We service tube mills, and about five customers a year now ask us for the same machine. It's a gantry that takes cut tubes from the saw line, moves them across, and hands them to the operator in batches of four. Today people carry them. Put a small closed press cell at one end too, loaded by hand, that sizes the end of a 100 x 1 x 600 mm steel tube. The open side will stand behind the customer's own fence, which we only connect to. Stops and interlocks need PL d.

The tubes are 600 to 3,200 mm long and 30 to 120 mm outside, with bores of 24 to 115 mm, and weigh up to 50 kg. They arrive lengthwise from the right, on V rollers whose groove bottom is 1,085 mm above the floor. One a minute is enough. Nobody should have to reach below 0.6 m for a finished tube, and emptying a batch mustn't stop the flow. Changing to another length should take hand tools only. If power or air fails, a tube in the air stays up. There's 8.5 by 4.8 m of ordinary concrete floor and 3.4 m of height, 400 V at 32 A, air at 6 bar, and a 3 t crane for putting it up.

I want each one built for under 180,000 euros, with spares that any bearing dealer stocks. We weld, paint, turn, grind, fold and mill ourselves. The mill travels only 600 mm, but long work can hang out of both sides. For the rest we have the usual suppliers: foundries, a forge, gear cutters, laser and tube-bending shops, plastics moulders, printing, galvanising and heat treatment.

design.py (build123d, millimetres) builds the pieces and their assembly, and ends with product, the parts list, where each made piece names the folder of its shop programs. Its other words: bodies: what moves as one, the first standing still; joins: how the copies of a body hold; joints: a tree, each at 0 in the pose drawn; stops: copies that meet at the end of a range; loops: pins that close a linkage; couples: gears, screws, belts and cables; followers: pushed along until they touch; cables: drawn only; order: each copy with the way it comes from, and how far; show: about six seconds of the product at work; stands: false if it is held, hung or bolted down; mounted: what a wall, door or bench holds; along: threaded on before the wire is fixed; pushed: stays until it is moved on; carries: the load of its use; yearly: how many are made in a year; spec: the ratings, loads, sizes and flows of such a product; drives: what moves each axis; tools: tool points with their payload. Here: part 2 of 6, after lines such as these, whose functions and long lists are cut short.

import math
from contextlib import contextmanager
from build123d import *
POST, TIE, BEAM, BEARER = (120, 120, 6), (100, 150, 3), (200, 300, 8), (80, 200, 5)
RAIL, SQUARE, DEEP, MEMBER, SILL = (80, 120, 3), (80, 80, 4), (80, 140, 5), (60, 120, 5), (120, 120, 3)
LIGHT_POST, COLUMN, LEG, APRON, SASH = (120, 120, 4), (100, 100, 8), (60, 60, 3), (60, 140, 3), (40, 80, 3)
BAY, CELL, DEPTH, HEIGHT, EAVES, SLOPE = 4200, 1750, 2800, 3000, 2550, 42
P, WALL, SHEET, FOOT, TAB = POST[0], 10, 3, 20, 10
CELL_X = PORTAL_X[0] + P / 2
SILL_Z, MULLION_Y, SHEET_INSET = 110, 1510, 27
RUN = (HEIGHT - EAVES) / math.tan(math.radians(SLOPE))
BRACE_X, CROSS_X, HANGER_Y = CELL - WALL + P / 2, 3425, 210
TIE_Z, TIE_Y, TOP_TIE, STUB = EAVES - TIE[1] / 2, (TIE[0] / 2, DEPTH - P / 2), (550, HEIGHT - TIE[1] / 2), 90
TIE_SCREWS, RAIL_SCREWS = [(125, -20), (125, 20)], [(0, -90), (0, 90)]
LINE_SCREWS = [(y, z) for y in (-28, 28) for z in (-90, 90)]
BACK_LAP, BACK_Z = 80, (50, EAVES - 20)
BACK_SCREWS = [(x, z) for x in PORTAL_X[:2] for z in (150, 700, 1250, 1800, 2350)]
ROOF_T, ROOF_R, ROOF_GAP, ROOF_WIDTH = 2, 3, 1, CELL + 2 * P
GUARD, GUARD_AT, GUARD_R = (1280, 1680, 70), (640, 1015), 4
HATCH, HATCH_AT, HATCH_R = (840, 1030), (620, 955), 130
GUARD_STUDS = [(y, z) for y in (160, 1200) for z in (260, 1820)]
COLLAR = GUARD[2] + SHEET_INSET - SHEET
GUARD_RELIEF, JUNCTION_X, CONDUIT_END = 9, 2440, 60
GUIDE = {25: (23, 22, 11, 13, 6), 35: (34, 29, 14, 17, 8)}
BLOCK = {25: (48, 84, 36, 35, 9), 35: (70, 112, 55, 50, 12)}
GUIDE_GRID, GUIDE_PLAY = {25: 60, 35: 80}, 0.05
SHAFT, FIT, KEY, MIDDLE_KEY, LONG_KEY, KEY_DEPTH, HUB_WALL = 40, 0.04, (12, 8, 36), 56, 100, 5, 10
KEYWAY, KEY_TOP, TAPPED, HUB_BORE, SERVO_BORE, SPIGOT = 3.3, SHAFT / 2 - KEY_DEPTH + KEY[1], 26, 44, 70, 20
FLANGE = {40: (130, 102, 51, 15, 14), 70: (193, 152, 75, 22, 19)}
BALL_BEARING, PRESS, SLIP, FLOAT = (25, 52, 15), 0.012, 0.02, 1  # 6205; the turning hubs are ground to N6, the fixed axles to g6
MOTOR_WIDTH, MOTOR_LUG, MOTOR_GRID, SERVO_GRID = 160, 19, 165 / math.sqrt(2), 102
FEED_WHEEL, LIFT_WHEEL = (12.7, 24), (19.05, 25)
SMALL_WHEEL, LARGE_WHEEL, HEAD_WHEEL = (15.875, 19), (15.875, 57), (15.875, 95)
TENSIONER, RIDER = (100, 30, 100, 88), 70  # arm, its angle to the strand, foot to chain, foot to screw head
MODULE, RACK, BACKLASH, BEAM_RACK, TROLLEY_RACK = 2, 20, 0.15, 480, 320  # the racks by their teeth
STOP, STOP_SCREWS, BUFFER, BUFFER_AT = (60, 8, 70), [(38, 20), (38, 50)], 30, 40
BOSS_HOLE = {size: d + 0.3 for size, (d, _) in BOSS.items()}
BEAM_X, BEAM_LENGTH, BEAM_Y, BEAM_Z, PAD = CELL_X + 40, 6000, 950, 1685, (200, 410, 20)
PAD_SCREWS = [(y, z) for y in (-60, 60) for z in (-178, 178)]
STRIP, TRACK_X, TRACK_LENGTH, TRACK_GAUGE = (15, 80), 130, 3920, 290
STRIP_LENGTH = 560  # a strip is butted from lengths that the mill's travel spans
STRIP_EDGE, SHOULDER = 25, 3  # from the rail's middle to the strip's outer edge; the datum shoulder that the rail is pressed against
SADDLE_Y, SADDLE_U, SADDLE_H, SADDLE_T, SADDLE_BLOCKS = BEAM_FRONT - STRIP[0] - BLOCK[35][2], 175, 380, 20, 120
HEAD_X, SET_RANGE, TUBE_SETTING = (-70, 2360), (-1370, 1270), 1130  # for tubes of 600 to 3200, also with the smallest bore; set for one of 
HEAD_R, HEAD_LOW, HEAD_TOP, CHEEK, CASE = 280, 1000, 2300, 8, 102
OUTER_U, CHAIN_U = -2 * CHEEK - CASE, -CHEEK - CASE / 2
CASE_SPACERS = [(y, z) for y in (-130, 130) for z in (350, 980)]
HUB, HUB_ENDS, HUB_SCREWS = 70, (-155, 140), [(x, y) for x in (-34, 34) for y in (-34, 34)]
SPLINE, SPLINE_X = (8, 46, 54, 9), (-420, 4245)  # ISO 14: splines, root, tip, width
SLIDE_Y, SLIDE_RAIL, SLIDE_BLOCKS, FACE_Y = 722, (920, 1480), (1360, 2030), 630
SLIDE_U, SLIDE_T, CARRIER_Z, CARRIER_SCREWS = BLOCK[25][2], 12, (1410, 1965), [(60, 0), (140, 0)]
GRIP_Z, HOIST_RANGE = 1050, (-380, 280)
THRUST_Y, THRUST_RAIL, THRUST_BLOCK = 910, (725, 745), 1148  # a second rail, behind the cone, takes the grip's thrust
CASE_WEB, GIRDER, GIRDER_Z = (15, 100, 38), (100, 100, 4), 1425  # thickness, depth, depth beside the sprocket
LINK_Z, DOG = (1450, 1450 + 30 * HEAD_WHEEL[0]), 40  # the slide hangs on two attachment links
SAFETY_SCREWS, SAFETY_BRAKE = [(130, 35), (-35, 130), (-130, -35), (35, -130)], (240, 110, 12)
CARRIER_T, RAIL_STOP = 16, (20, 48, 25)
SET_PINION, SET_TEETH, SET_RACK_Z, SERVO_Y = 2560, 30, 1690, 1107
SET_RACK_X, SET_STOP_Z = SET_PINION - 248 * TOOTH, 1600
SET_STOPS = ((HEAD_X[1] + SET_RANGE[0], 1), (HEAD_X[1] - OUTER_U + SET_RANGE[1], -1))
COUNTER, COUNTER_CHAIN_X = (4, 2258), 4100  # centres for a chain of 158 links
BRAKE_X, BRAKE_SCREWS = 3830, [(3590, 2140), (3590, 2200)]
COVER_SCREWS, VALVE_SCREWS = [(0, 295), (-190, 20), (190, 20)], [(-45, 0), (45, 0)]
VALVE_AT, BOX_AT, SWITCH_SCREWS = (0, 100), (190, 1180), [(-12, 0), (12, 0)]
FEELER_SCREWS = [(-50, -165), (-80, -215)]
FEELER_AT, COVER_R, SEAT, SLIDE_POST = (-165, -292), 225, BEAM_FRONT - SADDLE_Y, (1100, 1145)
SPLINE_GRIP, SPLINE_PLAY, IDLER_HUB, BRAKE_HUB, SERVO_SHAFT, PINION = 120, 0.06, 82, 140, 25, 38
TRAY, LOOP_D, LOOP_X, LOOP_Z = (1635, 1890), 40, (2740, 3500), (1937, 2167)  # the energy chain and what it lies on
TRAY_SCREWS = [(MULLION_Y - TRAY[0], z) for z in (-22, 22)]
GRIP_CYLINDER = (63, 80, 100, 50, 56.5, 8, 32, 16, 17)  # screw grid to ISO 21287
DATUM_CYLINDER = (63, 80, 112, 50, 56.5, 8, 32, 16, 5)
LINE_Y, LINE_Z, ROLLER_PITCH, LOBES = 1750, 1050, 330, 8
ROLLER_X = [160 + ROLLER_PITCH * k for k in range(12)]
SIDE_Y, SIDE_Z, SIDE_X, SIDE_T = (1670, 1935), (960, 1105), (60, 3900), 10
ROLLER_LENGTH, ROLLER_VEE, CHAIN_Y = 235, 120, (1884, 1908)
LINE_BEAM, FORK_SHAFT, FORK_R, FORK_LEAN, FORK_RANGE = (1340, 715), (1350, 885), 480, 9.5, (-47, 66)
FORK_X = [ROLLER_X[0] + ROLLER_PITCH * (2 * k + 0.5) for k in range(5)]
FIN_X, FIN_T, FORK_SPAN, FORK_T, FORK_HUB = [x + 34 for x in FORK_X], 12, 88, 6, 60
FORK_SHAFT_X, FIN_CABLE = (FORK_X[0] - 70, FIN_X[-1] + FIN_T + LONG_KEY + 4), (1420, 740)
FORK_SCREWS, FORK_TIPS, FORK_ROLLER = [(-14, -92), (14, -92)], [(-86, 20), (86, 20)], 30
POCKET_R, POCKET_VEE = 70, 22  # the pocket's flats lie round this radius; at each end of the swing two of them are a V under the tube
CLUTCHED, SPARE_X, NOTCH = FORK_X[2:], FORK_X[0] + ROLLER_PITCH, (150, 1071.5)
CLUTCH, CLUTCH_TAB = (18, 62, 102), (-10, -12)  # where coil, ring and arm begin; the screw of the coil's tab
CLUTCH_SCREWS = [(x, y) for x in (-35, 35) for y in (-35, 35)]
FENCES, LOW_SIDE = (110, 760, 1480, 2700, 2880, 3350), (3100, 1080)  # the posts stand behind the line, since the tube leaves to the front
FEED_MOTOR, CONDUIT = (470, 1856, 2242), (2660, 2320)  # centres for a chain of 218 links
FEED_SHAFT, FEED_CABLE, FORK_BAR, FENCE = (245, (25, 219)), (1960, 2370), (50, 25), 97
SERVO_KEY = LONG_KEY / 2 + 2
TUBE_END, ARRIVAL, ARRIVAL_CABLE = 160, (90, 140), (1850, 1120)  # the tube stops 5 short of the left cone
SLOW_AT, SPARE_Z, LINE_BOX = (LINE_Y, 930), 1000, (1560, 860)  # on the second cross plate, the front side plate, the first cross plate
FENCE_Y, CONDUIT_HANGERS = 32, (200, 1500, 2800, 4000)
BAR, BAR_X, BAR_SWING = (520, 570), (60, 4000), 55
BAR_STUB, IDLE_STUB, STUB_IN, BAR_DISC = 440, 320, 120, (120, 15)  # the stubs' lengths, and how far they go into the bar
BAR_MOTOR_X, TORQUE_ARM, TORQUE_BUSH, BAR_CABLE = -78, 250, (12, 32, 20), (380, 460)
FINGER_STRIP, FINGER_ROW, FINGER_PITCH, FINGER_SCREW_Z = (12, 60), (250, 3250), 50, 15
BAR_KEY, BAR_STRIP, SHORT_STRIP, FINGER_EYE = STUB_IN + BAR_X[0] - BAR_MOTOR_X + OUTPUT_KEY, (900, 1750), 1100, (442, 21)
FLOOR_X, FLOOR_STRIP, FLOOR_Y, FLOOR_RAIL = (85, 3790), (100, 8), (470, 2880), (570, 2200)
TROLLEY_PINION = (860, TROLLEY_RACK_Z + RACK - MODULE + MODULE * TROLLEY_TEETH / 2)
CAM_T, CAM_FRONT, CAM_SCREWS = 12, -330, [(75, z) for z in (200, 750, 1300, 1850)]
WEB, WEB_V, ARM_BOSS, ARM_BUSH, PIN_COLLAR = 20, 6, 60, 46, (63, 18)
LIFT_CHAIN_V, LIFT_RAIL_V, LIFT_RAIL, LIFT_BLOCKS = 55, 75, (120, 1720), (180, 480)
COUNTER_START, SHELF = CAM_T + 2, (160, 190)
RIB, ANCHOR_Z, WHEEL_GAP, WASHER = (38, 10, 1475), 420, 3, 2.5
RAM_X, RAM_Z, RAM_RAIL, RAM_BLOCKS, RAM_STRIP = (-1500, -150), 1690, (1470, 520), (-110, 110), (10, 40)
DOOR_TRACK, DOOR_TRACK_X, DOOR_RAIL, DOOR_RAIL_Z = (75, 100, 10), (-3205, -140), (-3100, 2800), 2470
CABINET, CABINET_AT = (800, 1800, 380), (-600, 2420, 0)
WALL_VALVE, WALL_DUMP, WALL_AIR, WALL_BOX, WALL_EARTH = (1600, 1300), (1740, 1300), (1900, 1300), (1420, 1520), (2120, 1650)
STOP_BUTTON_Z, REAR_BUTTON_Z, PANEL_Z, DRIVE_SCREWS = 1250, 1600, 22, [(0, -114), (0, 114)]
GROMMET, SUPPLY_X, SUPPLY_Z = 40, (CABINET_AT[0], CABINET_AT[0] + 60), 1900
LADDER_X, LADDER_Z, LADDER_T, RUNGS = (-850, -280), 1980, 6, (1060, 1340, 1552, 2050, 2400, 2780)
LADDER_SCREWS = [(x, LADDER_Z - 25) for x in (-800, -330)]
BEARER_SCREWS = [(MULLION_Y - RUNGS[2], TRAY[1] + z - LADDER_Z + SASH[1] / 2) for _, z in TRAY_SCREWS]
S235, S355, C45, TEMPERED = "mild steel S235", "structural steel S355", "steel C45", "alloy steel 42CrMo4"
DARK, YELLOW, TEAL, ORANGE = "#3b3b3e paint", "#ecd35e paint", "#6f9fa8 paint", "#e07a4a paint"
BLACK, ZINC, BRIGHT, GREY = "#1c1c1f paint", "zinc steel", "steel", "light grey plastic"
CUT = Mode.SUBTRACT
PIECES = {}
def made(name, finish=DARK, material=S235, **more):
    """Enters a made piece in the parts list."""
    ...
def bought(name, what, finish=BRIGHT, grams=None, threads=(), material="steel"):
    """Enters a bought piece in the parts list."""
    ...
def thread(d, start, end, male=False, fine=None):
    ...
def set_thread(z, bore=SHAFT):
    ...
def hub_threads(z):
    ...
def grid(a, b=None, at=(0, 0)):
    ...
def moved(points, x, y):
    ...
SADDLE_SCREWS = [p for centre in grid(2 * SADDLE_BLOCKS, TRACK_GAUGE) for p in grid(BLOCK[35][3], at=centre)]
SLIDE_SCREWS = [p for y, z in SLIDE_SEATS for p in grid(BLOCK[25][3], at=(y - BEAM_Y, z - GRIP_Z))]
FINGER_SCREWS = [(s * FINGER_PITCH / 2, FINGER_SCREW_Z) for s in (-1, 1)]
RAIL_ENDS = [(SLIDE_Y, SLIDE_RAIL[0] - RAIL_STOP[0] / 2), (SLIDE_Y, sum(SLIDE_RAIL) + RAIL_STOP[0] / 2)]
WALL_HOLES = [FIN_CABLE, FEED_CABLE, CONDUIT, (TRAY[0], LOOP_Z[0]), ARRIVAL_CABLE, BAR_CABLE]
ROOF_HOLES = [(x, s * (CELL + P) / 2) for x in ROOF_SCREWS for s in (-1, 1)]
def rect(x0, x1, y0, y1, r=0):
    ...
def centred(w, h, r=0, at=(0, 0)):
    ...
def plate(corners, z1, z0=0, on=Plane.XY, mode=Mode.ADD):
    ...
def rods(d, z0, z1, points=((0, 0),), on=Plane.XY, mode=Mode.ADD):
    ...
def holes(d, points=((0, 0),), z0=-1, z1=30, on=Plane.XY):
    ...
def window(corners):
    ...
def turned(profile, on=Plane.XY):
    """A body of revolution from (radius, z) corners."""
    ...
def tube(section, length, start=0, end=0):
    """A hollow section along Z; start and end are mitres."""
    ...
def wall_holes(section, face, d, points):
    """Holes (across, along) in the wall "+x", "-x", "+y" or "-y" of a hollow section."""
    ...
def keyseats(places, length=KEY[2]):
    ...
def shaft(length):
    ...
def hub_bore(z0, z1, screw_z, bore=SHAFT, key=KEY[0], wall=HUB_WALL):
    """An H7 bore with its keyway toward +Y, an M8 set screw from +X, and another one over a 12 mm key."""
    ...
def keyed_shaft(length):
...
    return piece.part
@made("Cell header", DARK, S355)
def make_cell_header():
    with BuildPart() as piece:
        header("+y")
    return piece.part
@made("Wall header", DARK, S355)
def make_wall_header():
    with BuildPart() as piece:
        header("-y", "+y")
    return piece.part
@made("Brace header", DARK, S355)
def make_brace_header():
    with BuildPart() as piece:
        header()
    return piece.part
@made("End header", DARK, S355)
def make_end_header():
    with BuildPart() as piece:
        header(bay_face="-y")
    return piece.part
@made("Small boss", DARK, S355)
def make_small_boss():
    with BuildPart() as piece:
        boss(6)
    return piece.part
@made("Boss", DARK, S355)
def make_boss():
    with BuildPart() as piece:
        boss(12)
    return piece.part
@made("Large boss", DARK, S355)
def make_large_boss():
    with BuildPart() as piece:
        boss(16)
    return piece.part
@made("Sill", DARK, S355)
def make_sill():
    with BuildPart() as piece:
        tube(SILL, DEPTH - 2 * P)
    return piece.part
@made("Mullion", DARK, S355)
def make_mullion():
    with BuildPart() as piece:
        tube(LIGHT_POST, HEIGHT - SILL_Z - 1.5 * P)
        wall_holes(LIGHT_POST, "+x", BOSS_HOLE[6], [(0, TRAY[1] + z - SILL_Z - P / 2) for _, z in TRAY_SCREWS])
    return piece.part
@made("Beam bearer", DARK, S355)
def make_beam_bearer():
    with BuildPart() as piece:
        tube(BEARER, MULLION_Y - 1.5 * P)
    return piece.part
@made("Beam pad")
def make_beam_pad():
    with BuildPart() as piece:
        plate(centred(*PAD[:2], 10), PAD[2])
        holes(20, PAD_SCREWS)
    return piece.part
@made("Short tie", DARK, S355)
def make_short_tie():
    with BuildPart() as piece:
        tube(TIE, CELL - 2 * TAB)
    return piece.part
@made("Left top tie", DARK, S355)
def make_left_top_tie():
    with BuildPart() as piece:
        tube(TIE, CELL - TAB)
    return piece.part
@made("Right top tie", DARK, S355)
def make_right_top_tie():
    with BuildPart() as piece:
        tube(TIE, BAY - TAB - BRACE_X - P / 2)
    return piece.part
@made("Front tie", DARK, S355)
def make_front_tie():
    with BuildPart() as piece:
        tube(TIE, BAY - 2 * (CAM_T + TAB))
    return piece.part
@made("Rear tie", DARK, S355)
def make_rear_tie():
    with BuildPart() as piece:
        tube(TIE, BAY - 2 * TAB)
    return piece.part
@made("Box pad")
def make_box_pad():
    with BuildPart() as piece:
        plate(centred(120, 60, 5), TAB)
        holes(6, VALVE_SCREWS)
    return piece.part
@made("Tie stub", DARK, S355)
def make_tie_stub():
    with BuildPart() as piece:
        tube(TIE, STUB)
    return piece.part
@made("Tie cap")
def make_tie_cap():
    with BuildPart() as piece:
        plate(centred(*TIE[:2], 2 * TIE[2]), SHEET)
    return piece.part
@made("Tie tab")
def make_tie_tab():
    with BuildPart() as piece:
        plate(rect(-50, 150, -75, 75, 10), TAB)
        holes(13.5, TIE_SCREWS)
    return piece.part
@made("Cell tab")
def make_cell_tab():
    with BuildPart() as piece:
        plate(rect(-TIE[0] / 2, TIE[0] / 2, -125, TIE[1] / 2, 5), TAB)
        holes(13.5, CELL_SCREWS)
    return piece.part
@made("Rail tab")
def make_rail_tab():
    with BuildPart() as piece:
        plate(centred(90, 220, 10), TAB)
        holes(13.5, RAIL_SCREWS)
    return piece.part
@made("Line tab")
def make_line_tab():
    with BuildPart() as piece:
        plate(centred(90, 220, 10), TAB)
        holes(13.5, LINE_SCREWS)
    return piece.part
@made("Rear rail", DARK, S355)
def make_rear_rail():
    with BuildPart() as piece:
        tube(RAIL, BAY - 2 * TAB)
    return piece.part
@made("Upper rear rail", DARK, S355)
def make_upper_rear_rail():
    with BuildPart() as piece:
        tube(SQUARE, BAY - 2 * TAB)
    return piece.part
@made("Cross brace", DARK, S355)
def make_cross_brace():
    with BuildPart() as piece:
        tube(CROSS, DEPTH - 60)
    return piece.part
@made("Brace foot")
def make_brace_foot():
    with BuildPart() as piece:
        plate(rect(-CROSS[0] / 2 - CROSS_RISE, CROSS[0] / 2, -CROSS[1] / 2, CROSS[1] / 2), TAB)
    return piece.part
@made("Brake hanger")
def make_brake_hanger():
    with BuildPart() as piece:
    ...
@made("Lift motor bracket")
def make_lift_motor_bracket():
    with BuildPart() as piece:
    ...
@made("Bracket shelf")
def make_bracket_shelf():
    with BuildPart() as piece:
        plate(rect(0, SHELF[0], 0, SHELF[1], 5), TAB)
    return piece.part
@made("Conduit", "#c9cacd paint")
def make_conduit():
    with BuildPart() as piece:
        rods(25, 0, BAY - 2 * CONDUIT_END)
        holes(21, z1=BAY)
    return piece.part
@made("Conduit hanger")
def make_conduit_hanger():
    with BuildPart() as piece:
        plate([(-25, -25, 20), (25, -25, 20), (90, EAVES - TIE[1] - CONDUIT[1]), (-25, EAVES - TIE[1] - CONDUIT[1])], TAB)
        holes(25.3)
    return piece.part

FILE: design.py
@made("Dividing wall")
def make_dividing_wall():
    with BuildPart() as piece:
        plate([(0, FOOT), (DEPTH, FOOT), (DEPTH, EAVES), (1250, EAVES), (1250, 660, 60), (1040, 660), (1040, 505, 20), (615, 505, 10),
               (615, 660), (P, 660), (P, 1960), (365, 1960), (365, EAVES), (0, EAVES)], WALL)
        window([(2200, 1250, 20), (2620, 1250, 20), (2620, 2500, 20), (1900, 2500, 20), (2200, 2300, 300)])
        holes(13.5, rear_screws() + CAM_SCREWS + moved(TIE_SCREWS, TIE_Y[0], TIE_Z))
        holes(BOSS_HOLE[12], moved(LINE_SCREWS, *LINE_BEAM))
        holes(56, [BAR, TROLLEY_PINION])
        holes(13.5, grid(FLANGE[SHAFT][1], at=BAR))
        holes(10, grid(MOTOR_GRID, at=TROLLEY_PINION))
        holes(8, [WALL_EARTH])
        holes(6, [p for centre in (WALL_VALVE, WALL_DUMP, WALL_AIR, WALL_BOX) for p in moved(VALVE_SCREWS, *centre)])
        holes(6, moved(TRAY_SCREWS, *TRAY) + [(RUNGS[2] - y, LADDER_Z - SASH[1] / 2 - z) for y, z in BEARER_SCREWS])
        holes(GROMMET, WALL_HOLES)
    return piece.part


@made("Front end sheet")
def make_front_end_sheet():
    with BuildPart() as piece:
        front_sheet()
        window(centred(*HATCH, HATCH_R, HATCH_AT))
        holes(9, GUARD_STUDS)
    return piece.part


@made("Rear end sheet")
def make_rear_end_sheet():
    with BuildPart() as piece:
        rear_sheet()
        window(rect(1640, 2280, 1020, 1470, 60))
    return piece.part


@made("Front cell sheet")
def make_front_cell_sheet():
    with BuildPart() as piece:
        front_sheet()
        holes(GROMMET, [(P + 40, STOP_BUTTON_Z)])
    return piece.part


@made("Rear cell sheet")
def make_rear_cell_sheet():
    with BuildPart() as piece:
        rear_sheet()
    return piece.part


@made("Back sheet")
def make_back_sheet():
    with BuildPart() as piece:
        x0, x1 = (CABINET_AT[0] + s * (CABINET[0] / 2 + 5) for s in (-1, 1))
        left, right, (low, top), notch = CELL_X - BACK_LAP, CELL_X + CELL + BACK_LAP, BACK_Z, CABINET[1] + 10
        plate([(left, low), (x0, low), (x0, notch), (x1, notch), (x1, low), (right, low), (right, top), (left, top)], ROOF_T)
        holes(GROMMET, [(x, SUPPLY_Z) for x in SUPPLY_X])  # mains and air
        holes(6.6, BACK_SCREWS + LADDER_SCREWS)
    return piece.part


@made("Cable ladder")
def make_cable_ladder():
    with BuildPart() as piece:
        (x0, x1), half = LADDER_X, 15
        plate(rect(x0, x1, RUNGS[0] - half, DEPTH - LADDER_T), LADDER_T)
        for front, back in zip(RUNGS, RUNGS[1:]):
            window(rect(x0 + 25, x1 - 25, front + half, back - half, 10))
    return piece.part


@made("Ladder bearer", DARK, S355)
def make_ladder_bearer():
    with BuildPart() as piece:
        tube(SASH, CELL + P - 2 * LADDER_T)
    return piece.part


@made("Bearer end plate")
def make_bearer_end_plate():
    with BuildPart() as piece:
        plate(centred(110, 170, 5), LADDER_T)
        holes(6.6, BEARER_SCREWS)
    return piece.part


@made("Ladder foot")
def make_ladder_foot():
    with BuildPart() as piece:
        plate(rect(*LADDER_X, LADDER_Z - 45, LADDER_Z + LADDER_T, 5), LADDER_T)
        holes(6, LADDER_SCREWS)
    return piece.part


@made("Roof sheet")
def make_roof_sheet():
    with BuildPart() as piece:
        t, a = ROOF_T, math.radians(SLOPE)
        ridge, drop = DEPTH / 2 - RUN, HEIGHT - EAVES
        side = [(0, 0), (ridge, 0, ROOF_R), (DEPTH / 2, -drop), (DEPTH / 2 + t * math.sin(a), t * math.cos(a) - drop),
                (ridge + t * math.tan(a / 2), t, ROOF_R + t), (0, t)]
        plate(moved(side, ROOF_GAP, 0), ROOF_WIDTH / 2, -ROOF_WIDTH / 2, Plane.XZ)
        holes(6.6, ROOF_HOLES)
    return piece.part


@made("End guard", YELLOW)
def make_end_guard():
    with BuildPart() as piece:
        w, h, deep = GUARD[0] / 2, GUARD[1] / 2, GUARD[2]
        t, r = SHEET, GUARD_R
        for half, other, plane in ((w, h, Plane.XZ), (h, w, Plane.YZ)):
            side = [(half, 0, r + t), (half, deep), (half - t, deep), (half - t, t, r)]
            plate(side + [(-c[0], *c[1:]) for c in reversed(side)], other - GUARD_RELIEF, GUARD_RELIEF - other, plane)
        window(centred(*HATCH, HATCH_R, (GUARD_AT[0] - HATCH_AT[0], HATCH_AT[1] - GUARD_AT[1])))
    return piece.part


@made("Guard collar", YELLOW)
def make_guard_collar():
    with BuildPart() as piece:
        w, h, t = HATCH[0] / 2, HATCH[1] / 2, SHEET
        side = [(w + t, -t, HATCH_R + t), (w + t, h - 0.5), (w, h - 0.5), (w, 0, HATCH_R)]
        plate(side + [(-c[0], *c[1:]) for c in reversed(side)], COLLAR / 2, -COLLAR / 2, Plane.XZ)
    return piece.part


@made("Guard stud", YELLOW)
def make_guard_stud():
    with BuildPart() as piece:
        rods(25, 0, COLLAR)
        holes(8, z0=0, z1=TAPPED)
    return piece.part


# ---------------------------------------------------------------- Beam, guides and racks

@made("Main beam", DARK, S355)
def make_main_beam():
    with BuildPart() as piece:
        tube(BEAM, BEAM_LENGTH)
        racks = [(SET_RACK_Z + z, SET_RACK_X + x) for x, z in rack_screws(BEAM_RACK)]
        wall_holes(BEAM, "+x", 6, moved(racks, -BEAM_Z, -BEAM_X))
        wall_holes(BEAM, "+x", 8, [p for end in SET_STOPS for p in moved(stop_holes(*end), SET_STOP_Z - BEAM_Z, -BEAM_X)])
    return piece.part


@made("Beam end plate")
def make_beam_end_plate():
    with BuildPart() as piece:
        plate(centred(*PAD[:2], 10), PAD[2])
        holes(22, PAD_SCREWS)
    return piece.part


@made("Rail strip")
def make_rail_strip():
    with BuildPart() as piece:
        (t, w), side = STRIP, -GUIDE[35][0] / 2  # all seats are milled in line, on the welded and straightened beam
        plate([(0, STRIP_EDGE - w), (t + SHOULDER, STRIP_EDGE - w), (t + SHOULDER, side), (t, side), (t, STRIP_EDGE), (0, STRIP_EDGE)], STRIP_LENGTH)
        holes(8, [(0, z) for z in rail_holes(STRIP_LENGTH, GUIDE_GRID[35])], 0, t, Plane.YZ)
    return piece.part


@made("Head seat")
def make_head_seat():
    with BuildPart() as piece:
        plate(centred(SEAT, SEAT), 2 * SADDLE_U)
        holes(8, [p for s in (-1, 1) for p in grid(BLOCK[35][3], at=(0, SADDLE_U + s * SADDLE_BLOCKS))], -SEAT / 2, 16 - SEAT / 2, Plane.YZ)
    return piece.part


@bought("Beam rail", "profile rail HGR35 x 3920")
def make_beam_rail():
    with BuildPart() as piece:
        guide_rail(35, TRACK_LENGTH, GUIDE_GRID[35])
    return piece.part


@bought("Slide rail", "profile rail HGR25 x 1480")
def make_slide_rail():
    with BuildPart() as piece:
        guide_rail(25, SLIDE_RAIL[1], GUIDE_GRID[25])
    return piece.part


@bought("Thrust rail", "profile rail HGR25 x 745")
def make_thrust_rail():
    with BuildPart() as piece:
        guide_rail(25, THRUST_RAIL[1], GUIDE_GRID[25])
    return piece.part


@bought("Lift rail", "profile rail HGR25 x 1720", "blackened steel")
def make_lift_rail():
    with BuildPart() as piece:
        guide_rail(25, LIFT_RAIL[1])
    return piece.part


@bought("Floor rail", "profile rail HGR25 x 2200")
def make_floor_rail():
    with BuildPart() as piece:
        guide_rail(25, FLOOR_RAIL[1])
    return piece.part


@bought("Ram rail", "profile rail HGR25 x 520")
def make_ram_rail():
    with BuildPart() as piece:
        guide_rail(25, RAM_RAIL[1], GUIDE_GRID[25])
    return piece.part


@bought("Door rail", "profile rail HGR25 x 2800")
def make_door_rail():
    with BuildPart() as piece:
        guide_rail(25, DOOR_RAIL[1])
    return piece.part


@bought("Large guide block", "linear guide block HGH35CA with wipers", BRIGHT, 1450, block_threads(35))
def make_large_guide_block():
    with BuildPart() as piece:
        guide_block(35)
    return piece.part


@bought("Guide block", "linear guide block size 25, slim, 36 high, with wipers", BRIGHT, 510, block_threads(25))
def make_guide_block():
    with BuildPart() as piece:
        guide_block(25)
    return piece.part


@made("Beam rack", BRIGHT, TEMPERED)
def make_beam_rack():
    with BuildPart() as piece:
        rack(BEAM_RACK)
    return piece.part


@made("Trolley rack", BRIGHT, C45)
def make_trolley_rack():
    with BuildPart() as piece:
        rack(TROLLEY_RACK)
    return piece.part


@made("Stop angle", DARK, S355)
def make_stop_angle():
    with BuildPart() as piece:
        leg, t, length = STOP
        plate([(0, 0), (leg, 0), (leg, t), (t, t), (t, leg), (0, leg)], length)
        holes(9, STOP_SCREWS, -t, 0, Plane.XZ)
        holes(8, [(BUFFER_AT, length / 2)], 0, t, Plane.YZ)
    return piece.part


@bought("Buffer", "rubber buffer 30 x 30 with M8 stud", "black rubber", 35, [thread(8, (0, 0, 0), (0, 0, -10), True)], "rubber")
def make_buffer():
    with BuildPart() as piece:
        turned([(0, -10), (4, -10), (4, 0), (15, 0), (15, BUFFER, 3), (0, BUFFER)])
    return piece.part


# ---------------------------------------------------------------- Heads

@made("Inner cheek")
def make_inner_cheek():
    with BuildPart() as piece:
        cheek()
        for y, (start, length) in ((SLIDE_Y, SLIDE_RAIL), (THRUST_Y, THRUST_RAIL)):
            holes(6, [(y - BEAM_Y, start - HEAD_LOW + z) for z in rail_holes(length, GUIDE_GRID[25])])
        holes(8, moved(RAIL_ENDS, -BEAM_Y, -HEAD_LOW))
    return piece.part


@made("Case web", DARK, S355)
def make_case_web():
    with BuildPart() as piece:
        t, deep, slim = CASE_WEB  # carries the grip's thrust from the cheek up into the saddle
        plate([(0, 815), (15, 815), (slim, 950), (slim, 1180, 40), (deep, 1250, 40), (deep, BEAM_Z - SADDLE_H / 2), (0, BEAM_Z - SADDLE_H / 2)], t)
    return piece.part


@made("Case girder", DARK, S355)
def make_case_girder():
    with BuildPart() as piece:
        tube(GIRDER, 2 * (BEAM_Y - SADDLE_Y))
    return piece.part


@made("Rail stop")
def make_rail_stop():
    with BuildPart() as piece:
        plate(centred(*RAIL_STOP[:2], 3), RAIL_STOP[2])  # keeps the guide blocks on their rail
        holes(9)
    return piece.part


@made("Outer cheek", "#77787c paint")
def make_outer_cheek():
    with BuildPart() as piece:
        cheek()
        holes(11, CASE_SPACERS)
        holes(8, COVER_SCREWS + FEELER_SCREWS)
        holes(6, moved(VALVE_SCREWS, *VALVE_AT) + moved(VALVE_SCREWS, *BOX_AT))
        holes(110, [(-100, 190), (100, 190)])  # to oil the chain
    return piece.part


@made("Case band")
def make_case_band():
    with BuildPart() as piece:
        r, drop = HEAD_R - SHEET, (HEAD_TOP - HEAD_LOW) / 2 - 0.5
        rods(2 * HEAD_R, -CASE / 2, CASE / 2)
        holes(2 * r, z0=-CASE, z1=CASE)
        plate(rect(-2 * r, 2 * r, -2 * r, 0), CASE, -CASE, mode=CUT)
        plate(rect(r, HEAD_R, -drop, 0), CASE / 2, -CASE / 2)
    return piece.part


@made("Case spacer")
def make_case_spacer():
    with BuildPart() as piece:
        rods(24, 0, CASE)
        holes(10, z0=0, z1=TAPPED)
    return piece.part


@made("Case cover", ZINC)
def make_case_cover():
    with BuildPart() as piece:
        rods(2 * COVER_R, 0, SHEET, [VALVE_AT])
        holes(9, COVER_SCREWS)
        holes(6.6, moved(VALVE_SCREWS, *VALVE_AT))
        holes(44)
    return piece.part


@made("Saddle", YELLOW)
def make_saddle():
    with BuildPart() as piece:
        plate(centred(2 * SADDLE_U, SADDLE_H, 10), SADDLE_T)
        holes(9, SADDLE_SCREWS)
    return piece.part


@made("Upper head rib", YELLOW)
def make_upper_head_rib():
    with BuildPart() as piece:
        plate([(0, 0), (215, 0), (215, 720), (100, 720), (100, 390), (0, 390)], 12)
        window(rect(60, 160, 110, 340, 10))
    return piece.part


@made("Lower head rib", YELLOW)
def make_lower_head_rib():
    with BuildPart() as piece:
        plate([(0, 0), (0, -560), (50, -560), (215, -380), (215, -90), (250, -90, 15), (250, 0, 15)], 12)
        window(rect(60, 160, -350, -110, 10))
    return piece.part


@made("Servo bracket")
def make_servo_bracket():
    with BuildPart() as piece:
        plate(rect(HEAD_X[1] - OUTER_U - SET_PINION, 75, -75, 75), 12)
        holes(70)
        holes(12, grid(SERVO_GRID))
    return piece.part


@made("Chain driver")
def make_chain_driver():
    with BuildPart() as piece:
        plate(rect(0, TRAY[0] + 40 - BEAM_Y - HEAD_R, -40, 40), SLIDE_T)
    return piece.part


@made("Chain tray")
def make_chain_tray():
    with BuildPart() as piece:
        tube((100, 50, 3), BAY - 2 * TAB)
    return piece.part


@made("Tray tab")
def make_tray_tab():
    with BuildPart() as piece:
        plate([(-150, -40, 10), (50, -40, 10), (50, 25), (-70, 25), (-85, 40), (-150, 40, 10)], TAB)
        holes(6.6, TRAY_SCREWS)
    return piece.part


@made("Feeler arm", ZINC)
def make_feeler_arm():
    with BuildPart() as piece:
        plate([(-15, -150, 10), (-62, -138, 10), (-150, -270), (-200, -270, 8), (-200, -315, 8), (-110, -315, 8)], 8)
        holes(9, FEELER_SCREWS)
        holes(5, moved(SWITCH_SCREWS, *FEELER_AT))
    return piece.part


@made("Spline hub", BRIGHT, C45)
def make_spline_hub():
    with BuildPart() as piece:
        r, (a, b) = (HUB - FIT) / 2, HUB_ENDS
        turned([(20, a), (r - 1, a), (r, a + 1), (r, -17), (60, -17), (60, -5), (r, -5), (r, b - 1), (r - 1, b),
                (28, b), (28, a + SPLINE_GRIP), (20, a + SPLINE_GRIP)])
        plate(splines(SPLINE_PLAY), a + SPLINE_GRIP, a, mode=CUT)
        holes(8, HUB_SCREWS, -17, -5)
        holes(8, [(0, a + 9)], 0, r + 1, Plane.YZ)
    return piece.part


@bought("Spline shaft", "cold-drawn spline shaft ISO 14 8 x 46 x 54, C45")
def make_spline_shaft():
    with BuildPart() as piece:
        plate(splines(), SPLINE_X[1] - SPLINE_X[0])
    return piece.part


@made("Idler hub", BRIGHT, C45)
def make_idler_hub():
    with BuildPart() as piece:
        r, mid = (HUB - FIT) / 2, IDLER_HUB / 2
        turned([(r - 1, 0), (r, 1), (r, mid - 17), (60, mid - 17), (60, mid - 5), (r, mid - 5), (r, IDLER_HUB - 1), (r - 1, IDLER_HUB),
                *bearing_seats(IDLER_HUB)])
        holes(8, HUB_SCREWS, mid - 17, mid - 5)
    return piece.part


@made("Idler axle", BRIGHT, C45)
def make_idler_axle():
    with BuildPart() as piece:
        axle(CASE, (CASE - IDLER_HUB) / 2, IDLER_HUB)
    return piece.part


@bought("Head sprocket", "plate sprocket 10B-1, 95 teeth")
def make_head_sprocket():
    with BuildPart() as piece:
        sprocket(HEAD_WHEEL)
        holes(HUB, z0=-6)
        holes(9, HUB_SCREWS, -6)
        holes(120, grid(200), -6)
    return piece.part


@bought("Large sprocket", "plate sprocket 10B-1, 57 teeth")
def make_large_sprocket():
    with BuildPart() as piece:
        sprocket(LARGE_WHEEL)
        holes(HUB, z0=-6)
        holes(9, HUB_SCREWS, -6)
    return piece.part


@bought("Small sprocket", "sprocket 10B-1, 19 teeth, bore 40 with keyway", "blackened steel", None, hub_threads(22))
def make_small_sprocket():
    with BuildPart() as piece:
        sprocket(SMALL_WHEEL)
        rods(SHAFT + 2 * HUB_WALL, 0, MIDDLE_KEY - 5)
        hub_bore(-6, MIDDLE_KEY, 22)
    return piece.part


@bought("Head chain", "roller chain 10B-1", "blackened steel", 3900)
def make_head_chain():
    with BuildPart() as piece:
        chain(HEAD_WHEEL, HEAD_WHEEL, HEAD_TOP - HEAD_LOW)
        link_way(HEAD_WHEEL, -1, HEAD_TOP - LINK_Z[1] - HOIST_RANGE[1], HEAD_TOP - LINK_Z[0] - HOIST_RANGE[0])
    return piece.part


@bought("Chain attachment", "connecting link 10B-1 with K2 attachments", "blackened steel")
def make_chain_attachment():
    with BuildPart() as piece:
        attachment(HEAD_WHEEL)
    return piece.part


@bought("Counter chain", "roller chain 10B-1, 158 links", "blackened steel", 2400)
def make_counter_chain():
    with BuildPart() as piece:
        chain(SMALL_WHEEL, LARGE_WHEEL, math.dist(COUNTER, (BEAM_Y, HEAD_TOP)))
    return piece.part


@bought("Tensioner", "chain tensioner with rubber torsion element and plastic rider, 350 N, 50 of travel", BLACK, 900)
def make_tensioner():
    with BuildPart() as piece:
        arm, _, plane, top = TENSIONER  # turned against the chain by 20 degrees before its screw is tightened
        rods(58, 0, 10)
        plate(centred(36, 36, 5), top)
        plate(rect(-25, arm + 25, -25, 25, 24), top, top - 7)
        rods(RIDER, top, plane + 10, [(arm, 0)])
        holes(10.5, z1=top)
    return piece.part


@made("Slide plate", YELLOW)
def make_slide_plate():
    with BuildPart() as piece:
        plate(moved([(FACE_Y, 950), (900, 950), (1010, 990, 20), (1010, 1110, 20), (945, 1195, 20), (752, 1195, 15),
                     (752, 2245), (FACE_Y, 2245)], -BEAM_Y, -GRIP_Z), SLIDE_T)
        holes(6.6, SLIDE_SCREWS)
        holes(9, grid(GRIP_CYLINDER[4]))
    return piece.part


@made("Right slide face", YELLOW)
def make_right_slide_face():
    with BuildPart() as piece:
        u = SLIDE_U + SLIDE_T
        bridges = [p for z in CARRIER_Z for p in ((98, z - 20), (u, z - 20), (u, z + 20), (98, z + 20))]
        plate(moved([(u, 950), (u, 1180), (98, 1180), *bridges, (98, 2200), (u, 2200), (u, 2246), (12, 2246), (12, 2350), (80, 2350),
                     (180, 2265), (180, 1095), (135, 1095)], 0, -GRIP_Z), TAB)
        holes(8, [p for z in CARRIER_Z for p in moved(CARRIER_SCREWS, 0, z - GRIP_Z)])
    return piece.part


@made("Left slide face", YELLOW)
def make_left_slide_face():
    with BuildPart() as piece:
        u = SLIDE_U + SLIDE_T
        plate(moved([(u, 905), (u, 1430), (170, 1430), (170, 1945), (u, 1945), (u, 2085), (170, 2085), (170, 2180), (u, 2180), (u, 2245),
                     (320, 2245), (320, 1085), (190, 905)], 0, -GRIP_Z), TAB)
        holes(8, [p for z in CARRIER_Z for p in moved(CARRIER_SCREWS, 0, z - GRIP_Z)])
        window(moved([(165, 935, 4), (190, 935, 4), (285, 1068, 4), (235, 1068, 4)], 0, -GRIP_Z))
        holes(45, moved([(100, 1195), (100, 1350), (100, 2030)], 0, -GRIP_Z))
    return piece.part


@made("Right slide post", YELLOW)
def make_right_slide_post():
    with BuildPart() as piece:
        tube((80, 50, 4), SLIDE_POST[1])
    return piece.part


@made("Left slide post", YELLOW)
def make_left_slide_post():
    with BuildPart() as piece:
        tube((150, 50, 4), SLIDE_POST[1])
    return piece.part


@made("Slide stiffener", YELLOW)
def make_slide_stiffener():
    with BuildPart() as piece:
        tube((80, 30, 3), SLIDE_POST[1])
    return piece.part


@made("Slide gusset", YELLOW)
def make_slide_gusset():
    with BuildPart() as piece:
        plate([(0, 0), (250, 0), (250, 40), (130, 230), (0, 230)], TAB)
    return piece.part


@made("Left slide ledge", YELLOW)
def make_left_slide_ledge():
    with BuildPart() as piece:
        plate([(SLIDE_U, 0), (SLIDE_U, -35, 8), (320, -35, 8), (320, 0)], TAB)
    return piece.part


@made("Right slide ledge", YELLOW)
def make_right_slide_ledge():
    with BuildPart() as piece:
        plate([(-180, 0), (-180, -20, 8), (-SLIDE_U, -20, 8), (-SLIDE_U, 0)], TAB)
    return piece.part


@made("Chain carrier", ZINC)
def make_chain_carrier():
    with BuildPart() as piece:
        side = [(152, 13, 5), (-4, 13), (-4, 45), (-35, 70, 10), (-83, 70, 10), (-114, 45)]
        plate(side + [(c[0], -c[1], *c[2:]) for c in reversed(side)], CARRIER_T)
        holes(9, CARRIER_SCREWS)
    return piece.part


@made("Chain dog", ZINC)
def make_chain_dog():
    with BuildPart() as piece:
        dog(HEAD_WHEEL, 50, BEAM_Y - pitch_radius(HEAD_WHEEL) - FACE_Y)
    return piece.part


@bought("Grip cylinder", "air cylinder 63 x 50, 6 bar, rod 32 for side loads, with check valves and two sensors", "aluminium", 900, cylinder_threads(GRIP_CYLINDER), "aluminium")
def make_grip_cylinder():
    with BuildPart() as piece:
        cylinder_body(GRIP_CYLINDER)
    return piece.part


@bought("Grip rod", PIECES["Grip cylinder"]["bought"], "chrome", 400, rod_thread(GRIP_CYLINDER))
def make_grip_rod():
    with BuildPart() as piece:
        cylinder_rod(GRIP_CYLINDER)
    return piece.part


@bought("Datum cylinder", "air cylinder 63 x 50, 6 bar, rod 32 for side loads, with end lock at full stroke and two sensors", "aluminium", 1200,
        cylinder_threads(DATUM_CYLINDER), "aluminium")
def make_datum_cylinder():
    with BuildPart() as piece:
        cylinder_body(DATUM_CYLINDER)  # runs out first and latches there, so the left cone is the tube's datum
        rods(24, DATUM_CYLINDER[1] / 2, DATUM_CYLINDER[1] / 2 + 20, [(0, DATUM_CYLINDER[2] - 14)], Plane.YZ)
    return piece.part


@bought("Datum rod", PIECES["Datum cylinder"]["bought"], "chrome", 400, rod_thread(DATUM_CYLINDER))
def make_datum_rod():
    with BuildPart() as piece:
        cylinder_rod(DATUM_CYLINDER)
    return piece.part


@made("Cone", ZINC, C45)
def make_cone():
    with BuildPart() as piece:
        turned([(0, 0), (59, 0), (60, 1), (60, 15), (2.5, 60), (0, 60)])  # enters bores of 24 to 115
        holes(16, z0=0, z1=TAPPED)
    return piece.part


@bought("Countershaft", "keyed shafting 40 h9, C45, cut to 4172")
def make_countershaft():
    with BuildPart() as piece:
        keyed_shaft(BAY - 2 * COUNTER_START)
    return piece.part


@bought("Transfer motor", "helical-bevel geared motor 400 V 1.1 kW, 40:1, with brake and absolute encoder", TEAL, 36000)
def make_transfer_motor():
    with BuildPart() as piece:
        gearmotor(122, 150, 156, 590)  # a short motor that ends in front of the left head
    return piece.part


@bought("Transfer output", PIECES["Transfer motor"]["bought"], BRIGHT, 2100, hub_threads(MOTOR_WIDTH + 12))
def make_transfer_output():
    with BuildPart() as piece:
        hollow_output()
    return piece.part


@bought("Brake unit", "shaft-mounted holding brake 24 V 40 W with geared cam switch and absolute encoder", BLACK, 24000)
def make_brake_unit():
    with BuildPart() as piece:
        drum = [(120, -125)]
        plate([(-60, 85, 40), (-60, -310, 20), (20, -310, 20), (205, -190, 40), (205, -50, 40), (60, 85, 40)], 95, 35)
        rods(95, 5, 120)
        rods(165, -95, 140, drum)
        rods(125, 140, 185, drum)
        rods(80, 185, 245, drum)
        plate(centred(100, 100, 10, drum[0]), -95, -190)
        plate(centred(70, 60, 8, (110, -215)), -30, -90)
        lug = HANGER_Y - TAB - COUNTER[0]
        plate(rect(lug - 40, lug, -140, -75), -150, -200)
        plate(rect(lug - 10, lug, -140, -40), -150, -260)
        holes(11, [(z - COUNTER[1], x - BRAKE_X) for x, z in BRAKE_SCREWS], lug - 11, lug, Plane.YZ)
        holes(SHAFT + 2 * HUB_WALL + 0.1, z1=121)
    return piece.part


@bought("Brake hub", PIECES["Brake unit"]["bought"], BRIGHT, 1600, hub_threads(BRAKE_HUB - 8))
def make_brake_hub():
    with BuildPart() as piece:
        hollow_output(BRAKE_HUB)
    return piece.part


@bought("Safety brake", "spring-applied holding brake 24 V 100 W, 800 N m, bore ISO 14 8 x 46 x 54", BLACK, 28000)
def make_safety_brake():
    with BuildPart() as piece:
        d, length, flange = SAFETY_BRAKE  # holds the slides if the counter chain fails
        rods(d + 55, 0, flange)
        turned([(0, flange), (d / 2, flange), (d / 2, length, 8), (0, length)])
        holes(SPLINE[2] + 2 * HUB_WALL + 0.1, z1=length)
        holes(11, SAFETY_SCREWS)
    return piece.part


@bought("Safety hub", PIECES["Safety brake"]["bought"], BRIGHT, 3000, set_thread(SAFETY_BRAKE[1] + 8, SPLINE[2]))
def make_safety_hub():
    with BuildPart() as piece:
        length = SAFETY_BRAKE[1] + 16
        rods(SPLINE[2] + 2 * HUB_WALL, 1, length)
        plate(splines(SPLINE_PLAY), length, mode=CUT)
        holes(8, [(0, length - 8)], 0, SPLINE[2], Plane.YZ)
    return piece.part


@bought("Setting servo", "servo motor 400 V 0.75 kW with planetary gearbox 30:1, brake and absolute encoder", BLACK, 8500)
def make_setting_servo():
    with BuildPart() as piece:
        servo()
    return piece.part


@bought("Setting output", PIECES["Setting servo"]["bought"], BRIGHT, 1700)
def make_setting_output():
    with BuildPart() as piece:
        rods(SERVO_BORE, 1, 69)
        rods(SERVO_SHAFT - FIT, -55, 1)
        plate(rect(-3.98, 3.98, 0, SERVO_SHAFT / 2 + 3), -20, -53)
    return piece.part


@made("Setting pinion", "blackened steel", TEMPERED)
def make_setting_pinion():
    with BuildPart() as piece:
        gear(SET_TEETH, RACK)
        rods(SERVO_SHAFT + 2 * HUB_WALL, RACK, PINION)
        hub_bore(0, PINION, PINION - 9, SERVO_SHAFT, 8)
    return piece.part


@bought("Flange bearing", "four-bolt flange bearing unit, bore 40, for M12, sealed", DARK, 1400)
def make_flange_bearing():
    with BuildPart() as piece:
        flange_housing(SHAFT)
    return piece.part


@bought("Bearing insert", PIECES["Flange bearing"]["bought"], BRIGHT, 580, set_thread(FLANGE[SHAFT][2] - 7))
def make_bearing_insert():
    with BuildPart() as piece:
        flange_insert(SHAFT)
    return piece.part


@bought("Hub bearing", "flange bearing unit UCF214, sealed", ZINC, 3800)
def make_hub_bearing():
    with BuildPart() as piece:
        flange_housing(HUB)
    return piece.part


@bought("Hub insert", PIECES["Hub bearing"]["bought"], BRIGHT, 1100, set_thread(FLANGE[HUB][2] - 7, HUB))
def make_hub_insert():
    with BuildPart() as piece:
        flange_insert(HUB)
    return piece.part


@bought("Key", "parallel key DIN 6885 A 12 x 8 x 36")
def make_key():
    with BuildPart() as piece:
        plate(centred(KEY[0] - 0.02, KEY[2] - 0.2, KEY[0] / 2 - 0.1), KEY[1])
    return piece.part


@bought("Middle key", "parallel key DIN 6885 A 12 x 8 x 56")
def make_middle_key():
    with BuildPart() as piece:
        plate(centred(KEY[0] - 0.02, MIDDLE_KEY - 0.2, KEY[0] / 2 - 0.1), KEY[1])
    return piece.part


@bought("Long key", "parallel key DIN 6885 A 12 x 8 x 100")
def make_long_key():
    with BuildPart() as piece:
        plate(centred(KEY[0] - 0.02, LONG_KEY - 0.2, KEY[0] / 2 - 0.1), KEY[1])
    return piece.part


@bought("Outer ring", "ball bearing 6205-2RS C3, sealed and greased for life")
def make_outer_ring():
    with BuildPart() as piece:
        rods(BALL_BEARING[1], 0, BALL_BEARING[2])
        holes(34)
    return piece.part

@bought("Inner ring", PIECES["Outer ring"]["bought"])
def make_inner_ring():
    with BuildPart() as piece:
        rods(33.6, 0, BALL_BEARING[2])
        holes(BALL_BEARING[0])
    return piece.part


# ---------------------------------------------------------------- Roller line and forks

@made("Roller beam", DARK, S355)
def make_roller_beam():
    with BuildPart() as piece:
        tube(DEEP, BAY - 2 * TAB)
        wall_holes(DEEP, "+y", 5, [(FORK_SHAFT[0] - LINE_BEAM[0] + CLUTCH_TAB[0], x - 1.5 * TAB - CLUTCH[2] + CLUTCH_TAB[1]) for x in CLUTCHED])
    return piece.part


@made("Cross plate")
def make_cross_plate():
    with BuildPart() as piece:
        y, z = FORK_SHAFT
        top, back = SIDE_Z[0], SIDE_Y[1] + 30
        plate(moved([(y - 75, 625, 15), (y + 100, 625, 30), (back, 900, 20), (back, top), (y + 24, top), (y + 24, z - 24, 23),
                     (y - 24, z - 24, 23), (y - 24, top), (y - 75, top, 15)], -y, -z), FIN_T)
        window(centred(DEEP[0] + 2, DEEP[1] + 2, DEEP[2], (LINE_BEAM[0] - y + 1, LINE_BEAM[1] - z - 1)))  # lies on the beam's top and front
        holes(12, grid(FLANGE[SHAFT][1]))
        holes(GROMMET, moved([FIN_CABLE], -y, -z))
        holes(5, moved(SWITCH_SCREWS, SLOW_AT[0] - y, SLOW_AT[1] - z))
        holes(6, moved(VALVE_SCREWS, LINE_BOX[0] - y, LINE_BOX[1] - z))
    return piece.part


@made("Front side plate")
def make_front_side_plate():
    with BuildPart() as piece:
        lobes = [x + ROLLER_PITCH / 2 for x in ROLLER_X[:LOBES]]
        plate(rect(*SIDE_X, SIDE_Z[0] - LINE_Z, SIDE_Z[1] - LINE_Z, 10), SIDE_T)
        rods(130, 0, SIDE_T, [(x - 35, SIDE_Z[0] - LINE_Z + 5) for x in lobes])
        for x in FORK_X + [SPARE_X]:
            window(rect(x - NOTCH[0] / 2, x + NOTCH[0] / 2, NOTCH[1] - LINE_Z, 100, 15))
        window(rect(LOW_SIDE[0], BAY, LOW_SIDE[1] - LINE_Z, 100, 15))
        holes(5, moved(SWITCH_SCREWS, SPARE_X, SPARE_Z - LINE_Z))
        holes(11, [(x, 0) for x in ROLLER_X])
    return piece.part


@made("Rear side plate")
def make_rear_side_plate():
    with BuildPart() as piece:
        plate(rect(*SIDE_X, SIDE_Z[0] - LINE_Z, SIDE_Z[1] - LINE_Z, 10), SIDE_T)
        holes(11, [(x, 0) for x in ROLLER_X])
    return piece.part


@made("Fence lug")
def make_fence_lug():
    with BuildPart() as piece:
        plate([(-30, 0), (30, 0), (30, 60, 20), (-30, 60, 20)], TAB)
        holes(10, [(0, FENCE_Y)])
    return piece.part


@made("Fence post", "white plastic", "acetal (POM)")
def make_fence_post():
    with BuildPart() as piece:
        turned([(5.5, 0), (25, 0), (25, FENCE - 6), (19, FENCE), (5.5, FENCE)])
    return piece.part


@bought("Large washer", "washer ISO 7093 for M10", ZINC)
def make_large_washer():
    with BuildPart() as piece:
        rods(30, 0, WASHER)
        holes(10.5)
    return piece.part


@made("Feed roller", ZINC, S355)
def make_feed_roller():
    with BuildPart() as piece:
        w, r = ROLLER_VEE, (HUB - 10 - FIT) / 2
        turned([(59, 0), (60, 1), (60, 15), (35, w / 2 - 2), (35, w / 2 + 2), (60, w - 15), (60, w - 1), (59, w), (r + 5, w),
                (r + 5, 165), (r, 165), (r, ROLLER_LENGTH - 1), (r - 1, ROLLER_LENGTH), *bearing_seats(ROLLER_LENGTH)])
    return piece.part


@made("Roller axle", BRIGHT, C45)
def make_roller_axle():
    with BuildPart() as piece:
        axle(SIDE_Y[1] - SIDE_Y[0], LINE_Y - ROLLER_VEE / 2 - SIDE_Y[0], ROLLER_LENGTH)
    return piece.part


@made("Axle washer", ZINC)
def make_axle_washer():
    with BuildPart() as piece:
        rods(56, 0, 5)
        holes(11)
    return piece.part


@bought("Long spacer", "spacer ring 25 x 32 x 20")
def make_long_spacer():
    with BuildPart() as piece:
        spacer(LINE_Y - ROLLER_VEE / 2 - SIDE_Y[0])
    return piece.part


@bought("Short spacer", "spacer ring 25 x 32 x 10")
def make_short_spacer():
    with BuildPart() as piece:
        spacer((CASE - IDLER_HUB) / 2)
    return piece.part


@made("Stop post")
def make_stop_post():
    with BuildPart() as piece:
        tube(LEG, TUBE_END - TAB)
    return piece.part


@made("Length stop")
def make_length_stop():
    with BuildPart() as piece:
        plate([(0, 38), (45, 64), (125, 115, 10), (125, 175, 10), (-45, 175, 10), (-45, 64)], TAB)  # dips into the first roller's V
        holes(5, SWITCH_SCREWS, on=Plane(Pos(*ARRIVAL) * Rot(0, 0, 135)))
    return piece.part


@bought("Roller sprocket", "double sprocket 08B-1, 24 teeth, bore 60", "blackened steel", None, set_thread(-19, HUB - 10))
def make_roller_sprocket():
    with BuildPart() as piece:
        for y in CHAIN_Y:
            sprocket(FEED_WHEEL, y - CHAIN_Y[0])
        rods(HUB + 10, -29, CHAIN_Y[1] - CHAIN_Y[0])
        hub_bore(-30, 40, -19, HUB - 10, key=0)
    return piece.part


@bought("Feed sprocket", "sprocket 08B-1, 24 teeth, bore 40 with keyway", BRIGHT, None, hub_threads(22))
def make_feed_sprocket():
    with BuildPart() as piece:
        sprocket(FEED_WHEEL)
        rods(SHAFT + 2 * HUB_WALL, 0, 32)
        hub_bore(-6, 32, 22)
    return piece.part


@bought("Roller chain", "roller chain 08B-1, 76 links", "blackened steel", 680)
def make_roller_chain():
    with BuildPart() as piece:
        chain(FEED_WHEEL, FEED_WHEEL, ROLLER_PITCH)
    return piece.part


@bought("Feed chain", "roller chain 08B-1, 218 links", "blackened steel", 1950)
def make_feed_chain():
    with BuildPart() as piece:
        chain(FEED_WHEEL, FEED_WHEEL, math.dist((ROLLER_X[0], LINE_Z), FEED_MOTOR[::2]))
    return piece.part


@made("Feed motor bracket")
def make_feed_motor_bracket():
    with BuildPart() as piece:
        plate([(-FEED_MOTOR[0], -200), (-100, -85), (85, -85, 20), (85, 85, 20), (-FEED_MOTOR[0], 85)], 15)
        holes(56)
        holes(10, grid(MOTOR_GRID))
    return piece.part


@made("Tensioner lug")
def make_tensioner_lug():
    with BuildPart() as piece:
        reach = FEED_TENSIONER.position.X
        plate([(-reach, -60), (35, -35, 20), (35, 35, 20), (-reach, 60)], TAB)
        holes(10)
    return piece.part


@bought("Feed motor", "helical-bevel geared motor 400 V 0.75 kW, 10:1, with encoder", TEAL, 22000)
def make_feed_motor():
    with BuildPart() as piece:
        gearmotor(95, 95, 140, 500)
    return piece.part


@bought("Feed output", PIECES["Feed motor"]["bought"], BRIGHT, 2100, hub_threads(MOTOR_WIDTH + 12))
def make_feed_output():
    with BuildPart() as piece:
        hollow_output()
    return piece.part


@made("Feed shaft", BRIGHT, C45)
def make_feed_shaft():
    with BuildPart() as piece:
        shaft(FEED_SHAFT[0])
        keyseats(FEED_SHAFT[1])
    return piece.part


@bought("Fork shaft", "keyed shafting 40 h9, C45, cut to 2860")
def make_fork_shaft():
    with BuildPart() as piece:
        keyed_shaft(FORK_SHAFT_X[1] - FORK_SHAFT_X[0])
    return piece.part


@made("Fork hub", YELLOW, S355)
def make_fork_hub():
    with BuildPart() as piece:
        r = SHAFT / 2 + HUB_WALL
        turned([(0, 0), (r - 1, 0), (r, 1), (r, 18), (62, 18), (65, 21), (65, FORK_HUB - 15), (r, FORK_HUB - 15), (r, FORK_HUB - 1),
                (r - 1, FORK_HUB), (0, FORK_HUB)])
        hub_bore(0, FORK_HUB, 9)
    return piece.part


@bought("Clutch coil", "spring-applied single-position tooth clutch 24 V 30 W, 400 N m, bore 40, with engagement switch", BLACK, 2200)
def make_clutch_coil():
    with BuildPart() as piece:
        start, end, _ = CLUTCH  # a tab keeps it from turning
        (y, along), foot = CLUTCH_TAB, LINE_BEAM[1] + DEEP[1] / 2 - FORK_SHAFT[1]
        turned([(0, start), (55, start, 5), (55, end - 0.1), (45, end - 0.1), (45, end + 10), (0, end + 10)])
        plate(rect(y - 15, y + 15, foot, 0), start + 10, start + 6)
        plate(rect(y - 15, y + 15, foot, foot + 4), start + 10, along - 10)
        holes(5.5, [CLUTCH_TAB], -foot - 4, -foot, Plane.XZ)
        holes(SHAFT + 2 * HUB_WALL + 0.1, z1=end + 10)
    return piece.part


@bought("Clutch hub", PIECES["Clutch coil"]["bought"], BRIGHT, 1600, hub_threads(9))
def make_clutch_hub():
    with BuildPart() as piece:
        rods(SHAFT + 2 * HUB_WALL, 0, CLUTCH[2] + TAB)
        plate(centred(90, 20), CLUTCH[1] + 25, CLUTCH[1] + 11, Plane(Rot(0, 0, -FORK_LEAN)))
        rods(HUB, CLUTCH[2] - 12, CLUTCH[2] - 4)  # the ball bearing that locates the ring
        hub_bore(0, CLUTCH[2] + TAB, 9)
    return piece.part


@bought("Clutch ring", PIECES["Clutch coil"]["bought"], YELLOW, 2400, [thread(8, (*p, CLUTCH[2]), (*p, CLUTCH[2] - 14)) for p in CLUTCH_SCREWS])
def make_clutch_ring():
    with BuildPart() as piece:
        _, start, end = CLUTCH
        turned([(45.05, start), (62, start), (65, start + 3), (65, end), (0, end), (0, start + 10.1), (45.05, start + 10.1)])
        plate(centred(90.2, 20.1), start + 25.1, start + 10, mode=CUT)
        holes(SHAFT + 2 * HUB_WALL + 0.1, z1=end)
        holes(HUB + 0.1, z0=end - 12.05, z1=end - 3.95)
        holes(8, CLUTCH_SCREWS, end - 14, end)
    return piece.part


@made("Fork arm", DARK, S355)
def make_fork_arm():
    with BuildPart() as piece:
        fork_arm(55)
    return piece.part


@made("Clutch arm", DARK, S355)
def make_clutch_arm():
    with BuildPart() as piece:
        fork_arm(65)
        holes(9, CLUTCH_SCREWS)
    return piece.part


@made("Fork bar")
def make_fork_bar():
    with BuildPart() as piece:
        plate(centred(*FORK_BAR), FORK_SPAN)
        holes(9, [(x, 0) for x, _ in FORK_SCREWS], z1=FORK_SPAN)
    return piece.part


@made("Fork", ZINC)
def make_fork():
    with BuildPart() as piece:
        a = math.radians(POCKET_VEE)
        floor = -POCKET_R / math.cos(a)
        side = [(30, -108, 8), (102, -62, 40), (102, 36, 14), (POCKET_R, 36, 14), (POCKET_R, floor + POCKET_R * math.tan(a), 10)]
        plate(side + [(0, floor, 10)] + [(-x, y, r) for x, y, r in reversed(side)], FORK_T)
        holes(9, FORK_SCREWS + FORK_TIPS)
    return piece.part


@made("Fork roller", "black plastic", "acetal (POM)")
def make_fork_roller():
    with BuildPart() as piece:
        r = FORK_ROLLER / 2
        turned([(4.5, 0), (r - 2, 0), (r, 2), (r, FORK_SPAN - 2), (r - 2, FORK_SPAN), (4.5, FORK_SPAN)])
    return piece.part


@bought("Fork servo", "servo motor 400 V 0.75 kW with hollow-shaft planetary gearbox 160:1, brake and absolute encoder", BLACK, 9500)
def make_fork_servo():
    with BuildPart() as piece:
        servo(LONG_KEY + 9)
        holes(10, [(0, SERVO_KEY)], 0, 60, Plane.YZ)  # to reach the set screws
        holes(10, [(0, SERVO_KEY)], -60, 0, Plane.XZ)
    return piece.part


@bought("Fork output", PIECES["Fork servo"]["bought"], BRIGHT, 1300, hub_threads(SERVO_KEY))
def make_fork_output():
    with BuildPart() as piece:
        rods(SERVO_BORE, 0.05, LONG_KEY + 8.95)
        hub_bore(0, LONG_KEY + 4, SERVO_KEY, wall=(SERVO_BORE - SHAFT) / 2)
    return piece.part


# ---------------------------------------------------------------- Lowering bar

@made("Bar", YELLOW, S355)
def make_bar():
    with BuildPart() as piece:
        tube(SQUARE, BAR_X[1] - BAR_X[0])
    return piece.part


@made("Bar stub", YELLOW, S355)
def make_bar_stub():
    with BuildPart() as piece:
        shaft(BAR_STUB)
        keyseats([BAR_KEY], LONG_KEY)
    return piece.part


@made("Idle stub", YELLOW, S355)
def make_idle_stub():
    with BuildPart() as piece:
        shaft(IDLE_STUB)
    return piece.part


@made("Bar disc", YELLOW, S355)
def make_bar_disc():
    with BuildPart() as piece:
        rods(BAR_DISC[0], 0, BAR_DISC[1])
        holes(SHAFT + 0.3)
    return piece.part


@made("Bar plug", YELLOW, S355)
def make_bar_plug():
    with BuildPart() as piece:
        side = SQUARE[0] - 2 * SQUARE[2] - 0.4  # dressed to the tube; it centres the stub's inner end
        plate(centred(side, side, 8), TAB)
        holes(SHAFT + 0.3)
    return piece.part


@made("Torque arm")
def make_torque_arm():
    with BuildPart() as piece:
        plate([(-80, -80, 20), (80, -80, 20), (TORQUE_ARM + 30, -30, 25), (TORQUE_ARM + 30, 30, 25), (80, 80, 20), (-80, 80, 20)], TAB)
        holes(56)
        holes(10, grid(MOTOR_GRID))
        holes(TORQUE_BUSH[1], [(TORQUE_ARM, 0)])
    return piece.part


@bought("Torque bush", "rubber-metal bush 12 x 32 x 20", "blackened steel", 60)
def make_torque_bush():
    with BuildPart() as piece:
        bore, d, length = TORQUE_BUSH
        rods(d + 0.08, 0, length)
        holes(bore + 0.2)
    return piece.part


@made("Torque post")
def make_torque_post():
    with BuildPart() as piece:
        length = -WALL - BAR_MOTOR_X - TORQUE_BUSH[2]
        rods(SHAFT, 0, length)
        holes(12, z0=length - TAPPED, z1=length)
    return piece.part


@made("Bar finger", YELLOW)
def make_bar_finger():
    with BuildPart() as piece:
        y, root = BEAM_Y - BAR[0], SQUARE[0] / 2 + FINGER_STRIP[0] + TAB  # the lip keeps the tube until it lies in its pocket
        plate([(root, -28), (y + 50, 5, 25), (y + 70, 95, 4), (y + 55, 95, 4), (y + 23, 40), (y - 75, 72, 20), (y - 150, 28), (root, 28)], TAB)
        holes(5, moved(SWITCH_SCREWS, *FINGER_EYE))
    return piece.part


@made("Finger foot", YELLOW)
def make_finger_foot():
    with BuildPart() as piece:
        plate(centred(FINGER_PITCH + 26, FINGER_STRIP[1], 5), TAB)
        holes(9, FINGER_SCREWS)
    return piece.part


@made("Finger strip", YELLOW)
def make_finger_strip():
    with BuildPart() as piece:
        length = FINGER_ROW[1] - FINGER_ROW[0]
        plate(centred(*FINGER_STRIP), length)
        holes(8, [(FINGER_SCREW_Z, z) for z in range(FINGER_PITCH // 2, length, FINGER_PITCH)], -10, 10, Plane.YZ)
    return piece.part


@made("Bar strip", "#9a9ba0 paint")
def make_bar_strip():
    with BuildPart() as piece:
        plate(centred(50, 12), BAR_STRIP[1])
    return piece.part


@made("Short bar strip", YELLOW)
def make_short_bar_strip():
    with BuildPart() as piece:
        plate(centred(50, 12), SHORT_STRIP)
    return piece.part


@made("Bar boss", YELLOW)
def make_bar_boss():
    with BuildPart() as piece:
        plate([(-85, -85, 50), (20, -135, 40), (430, -135, 20), (430, -68), (92, -68), (92, 85, 50), (-85, 85, 50)], WEB)
        holes(12, grid(FLANGE[SHAFT][1]))
        holes(56)
    return piece.part


@made("Bar bearer", YELLOW)
def make_bar_bearer():
    with BuildPart() as piece:
        back = MULLION_Y - P / 2
        plate(moved([(P, 490), (back, 490), (back, 840), (1150, 840, 30), (1000, 650, 30), (P, 650)], -BAR[0], -BAR[1]), CAM_T)
        holes(56)
        holes(12, grid(FLANGE[SHAFT][1]))
        holes(BOSS_HOLE[12], moved(LINE_SCREWS, LINE_BEAM[0] - BAR[0], LINE_BEAM[1] - BAR[1]))
    return piece.part
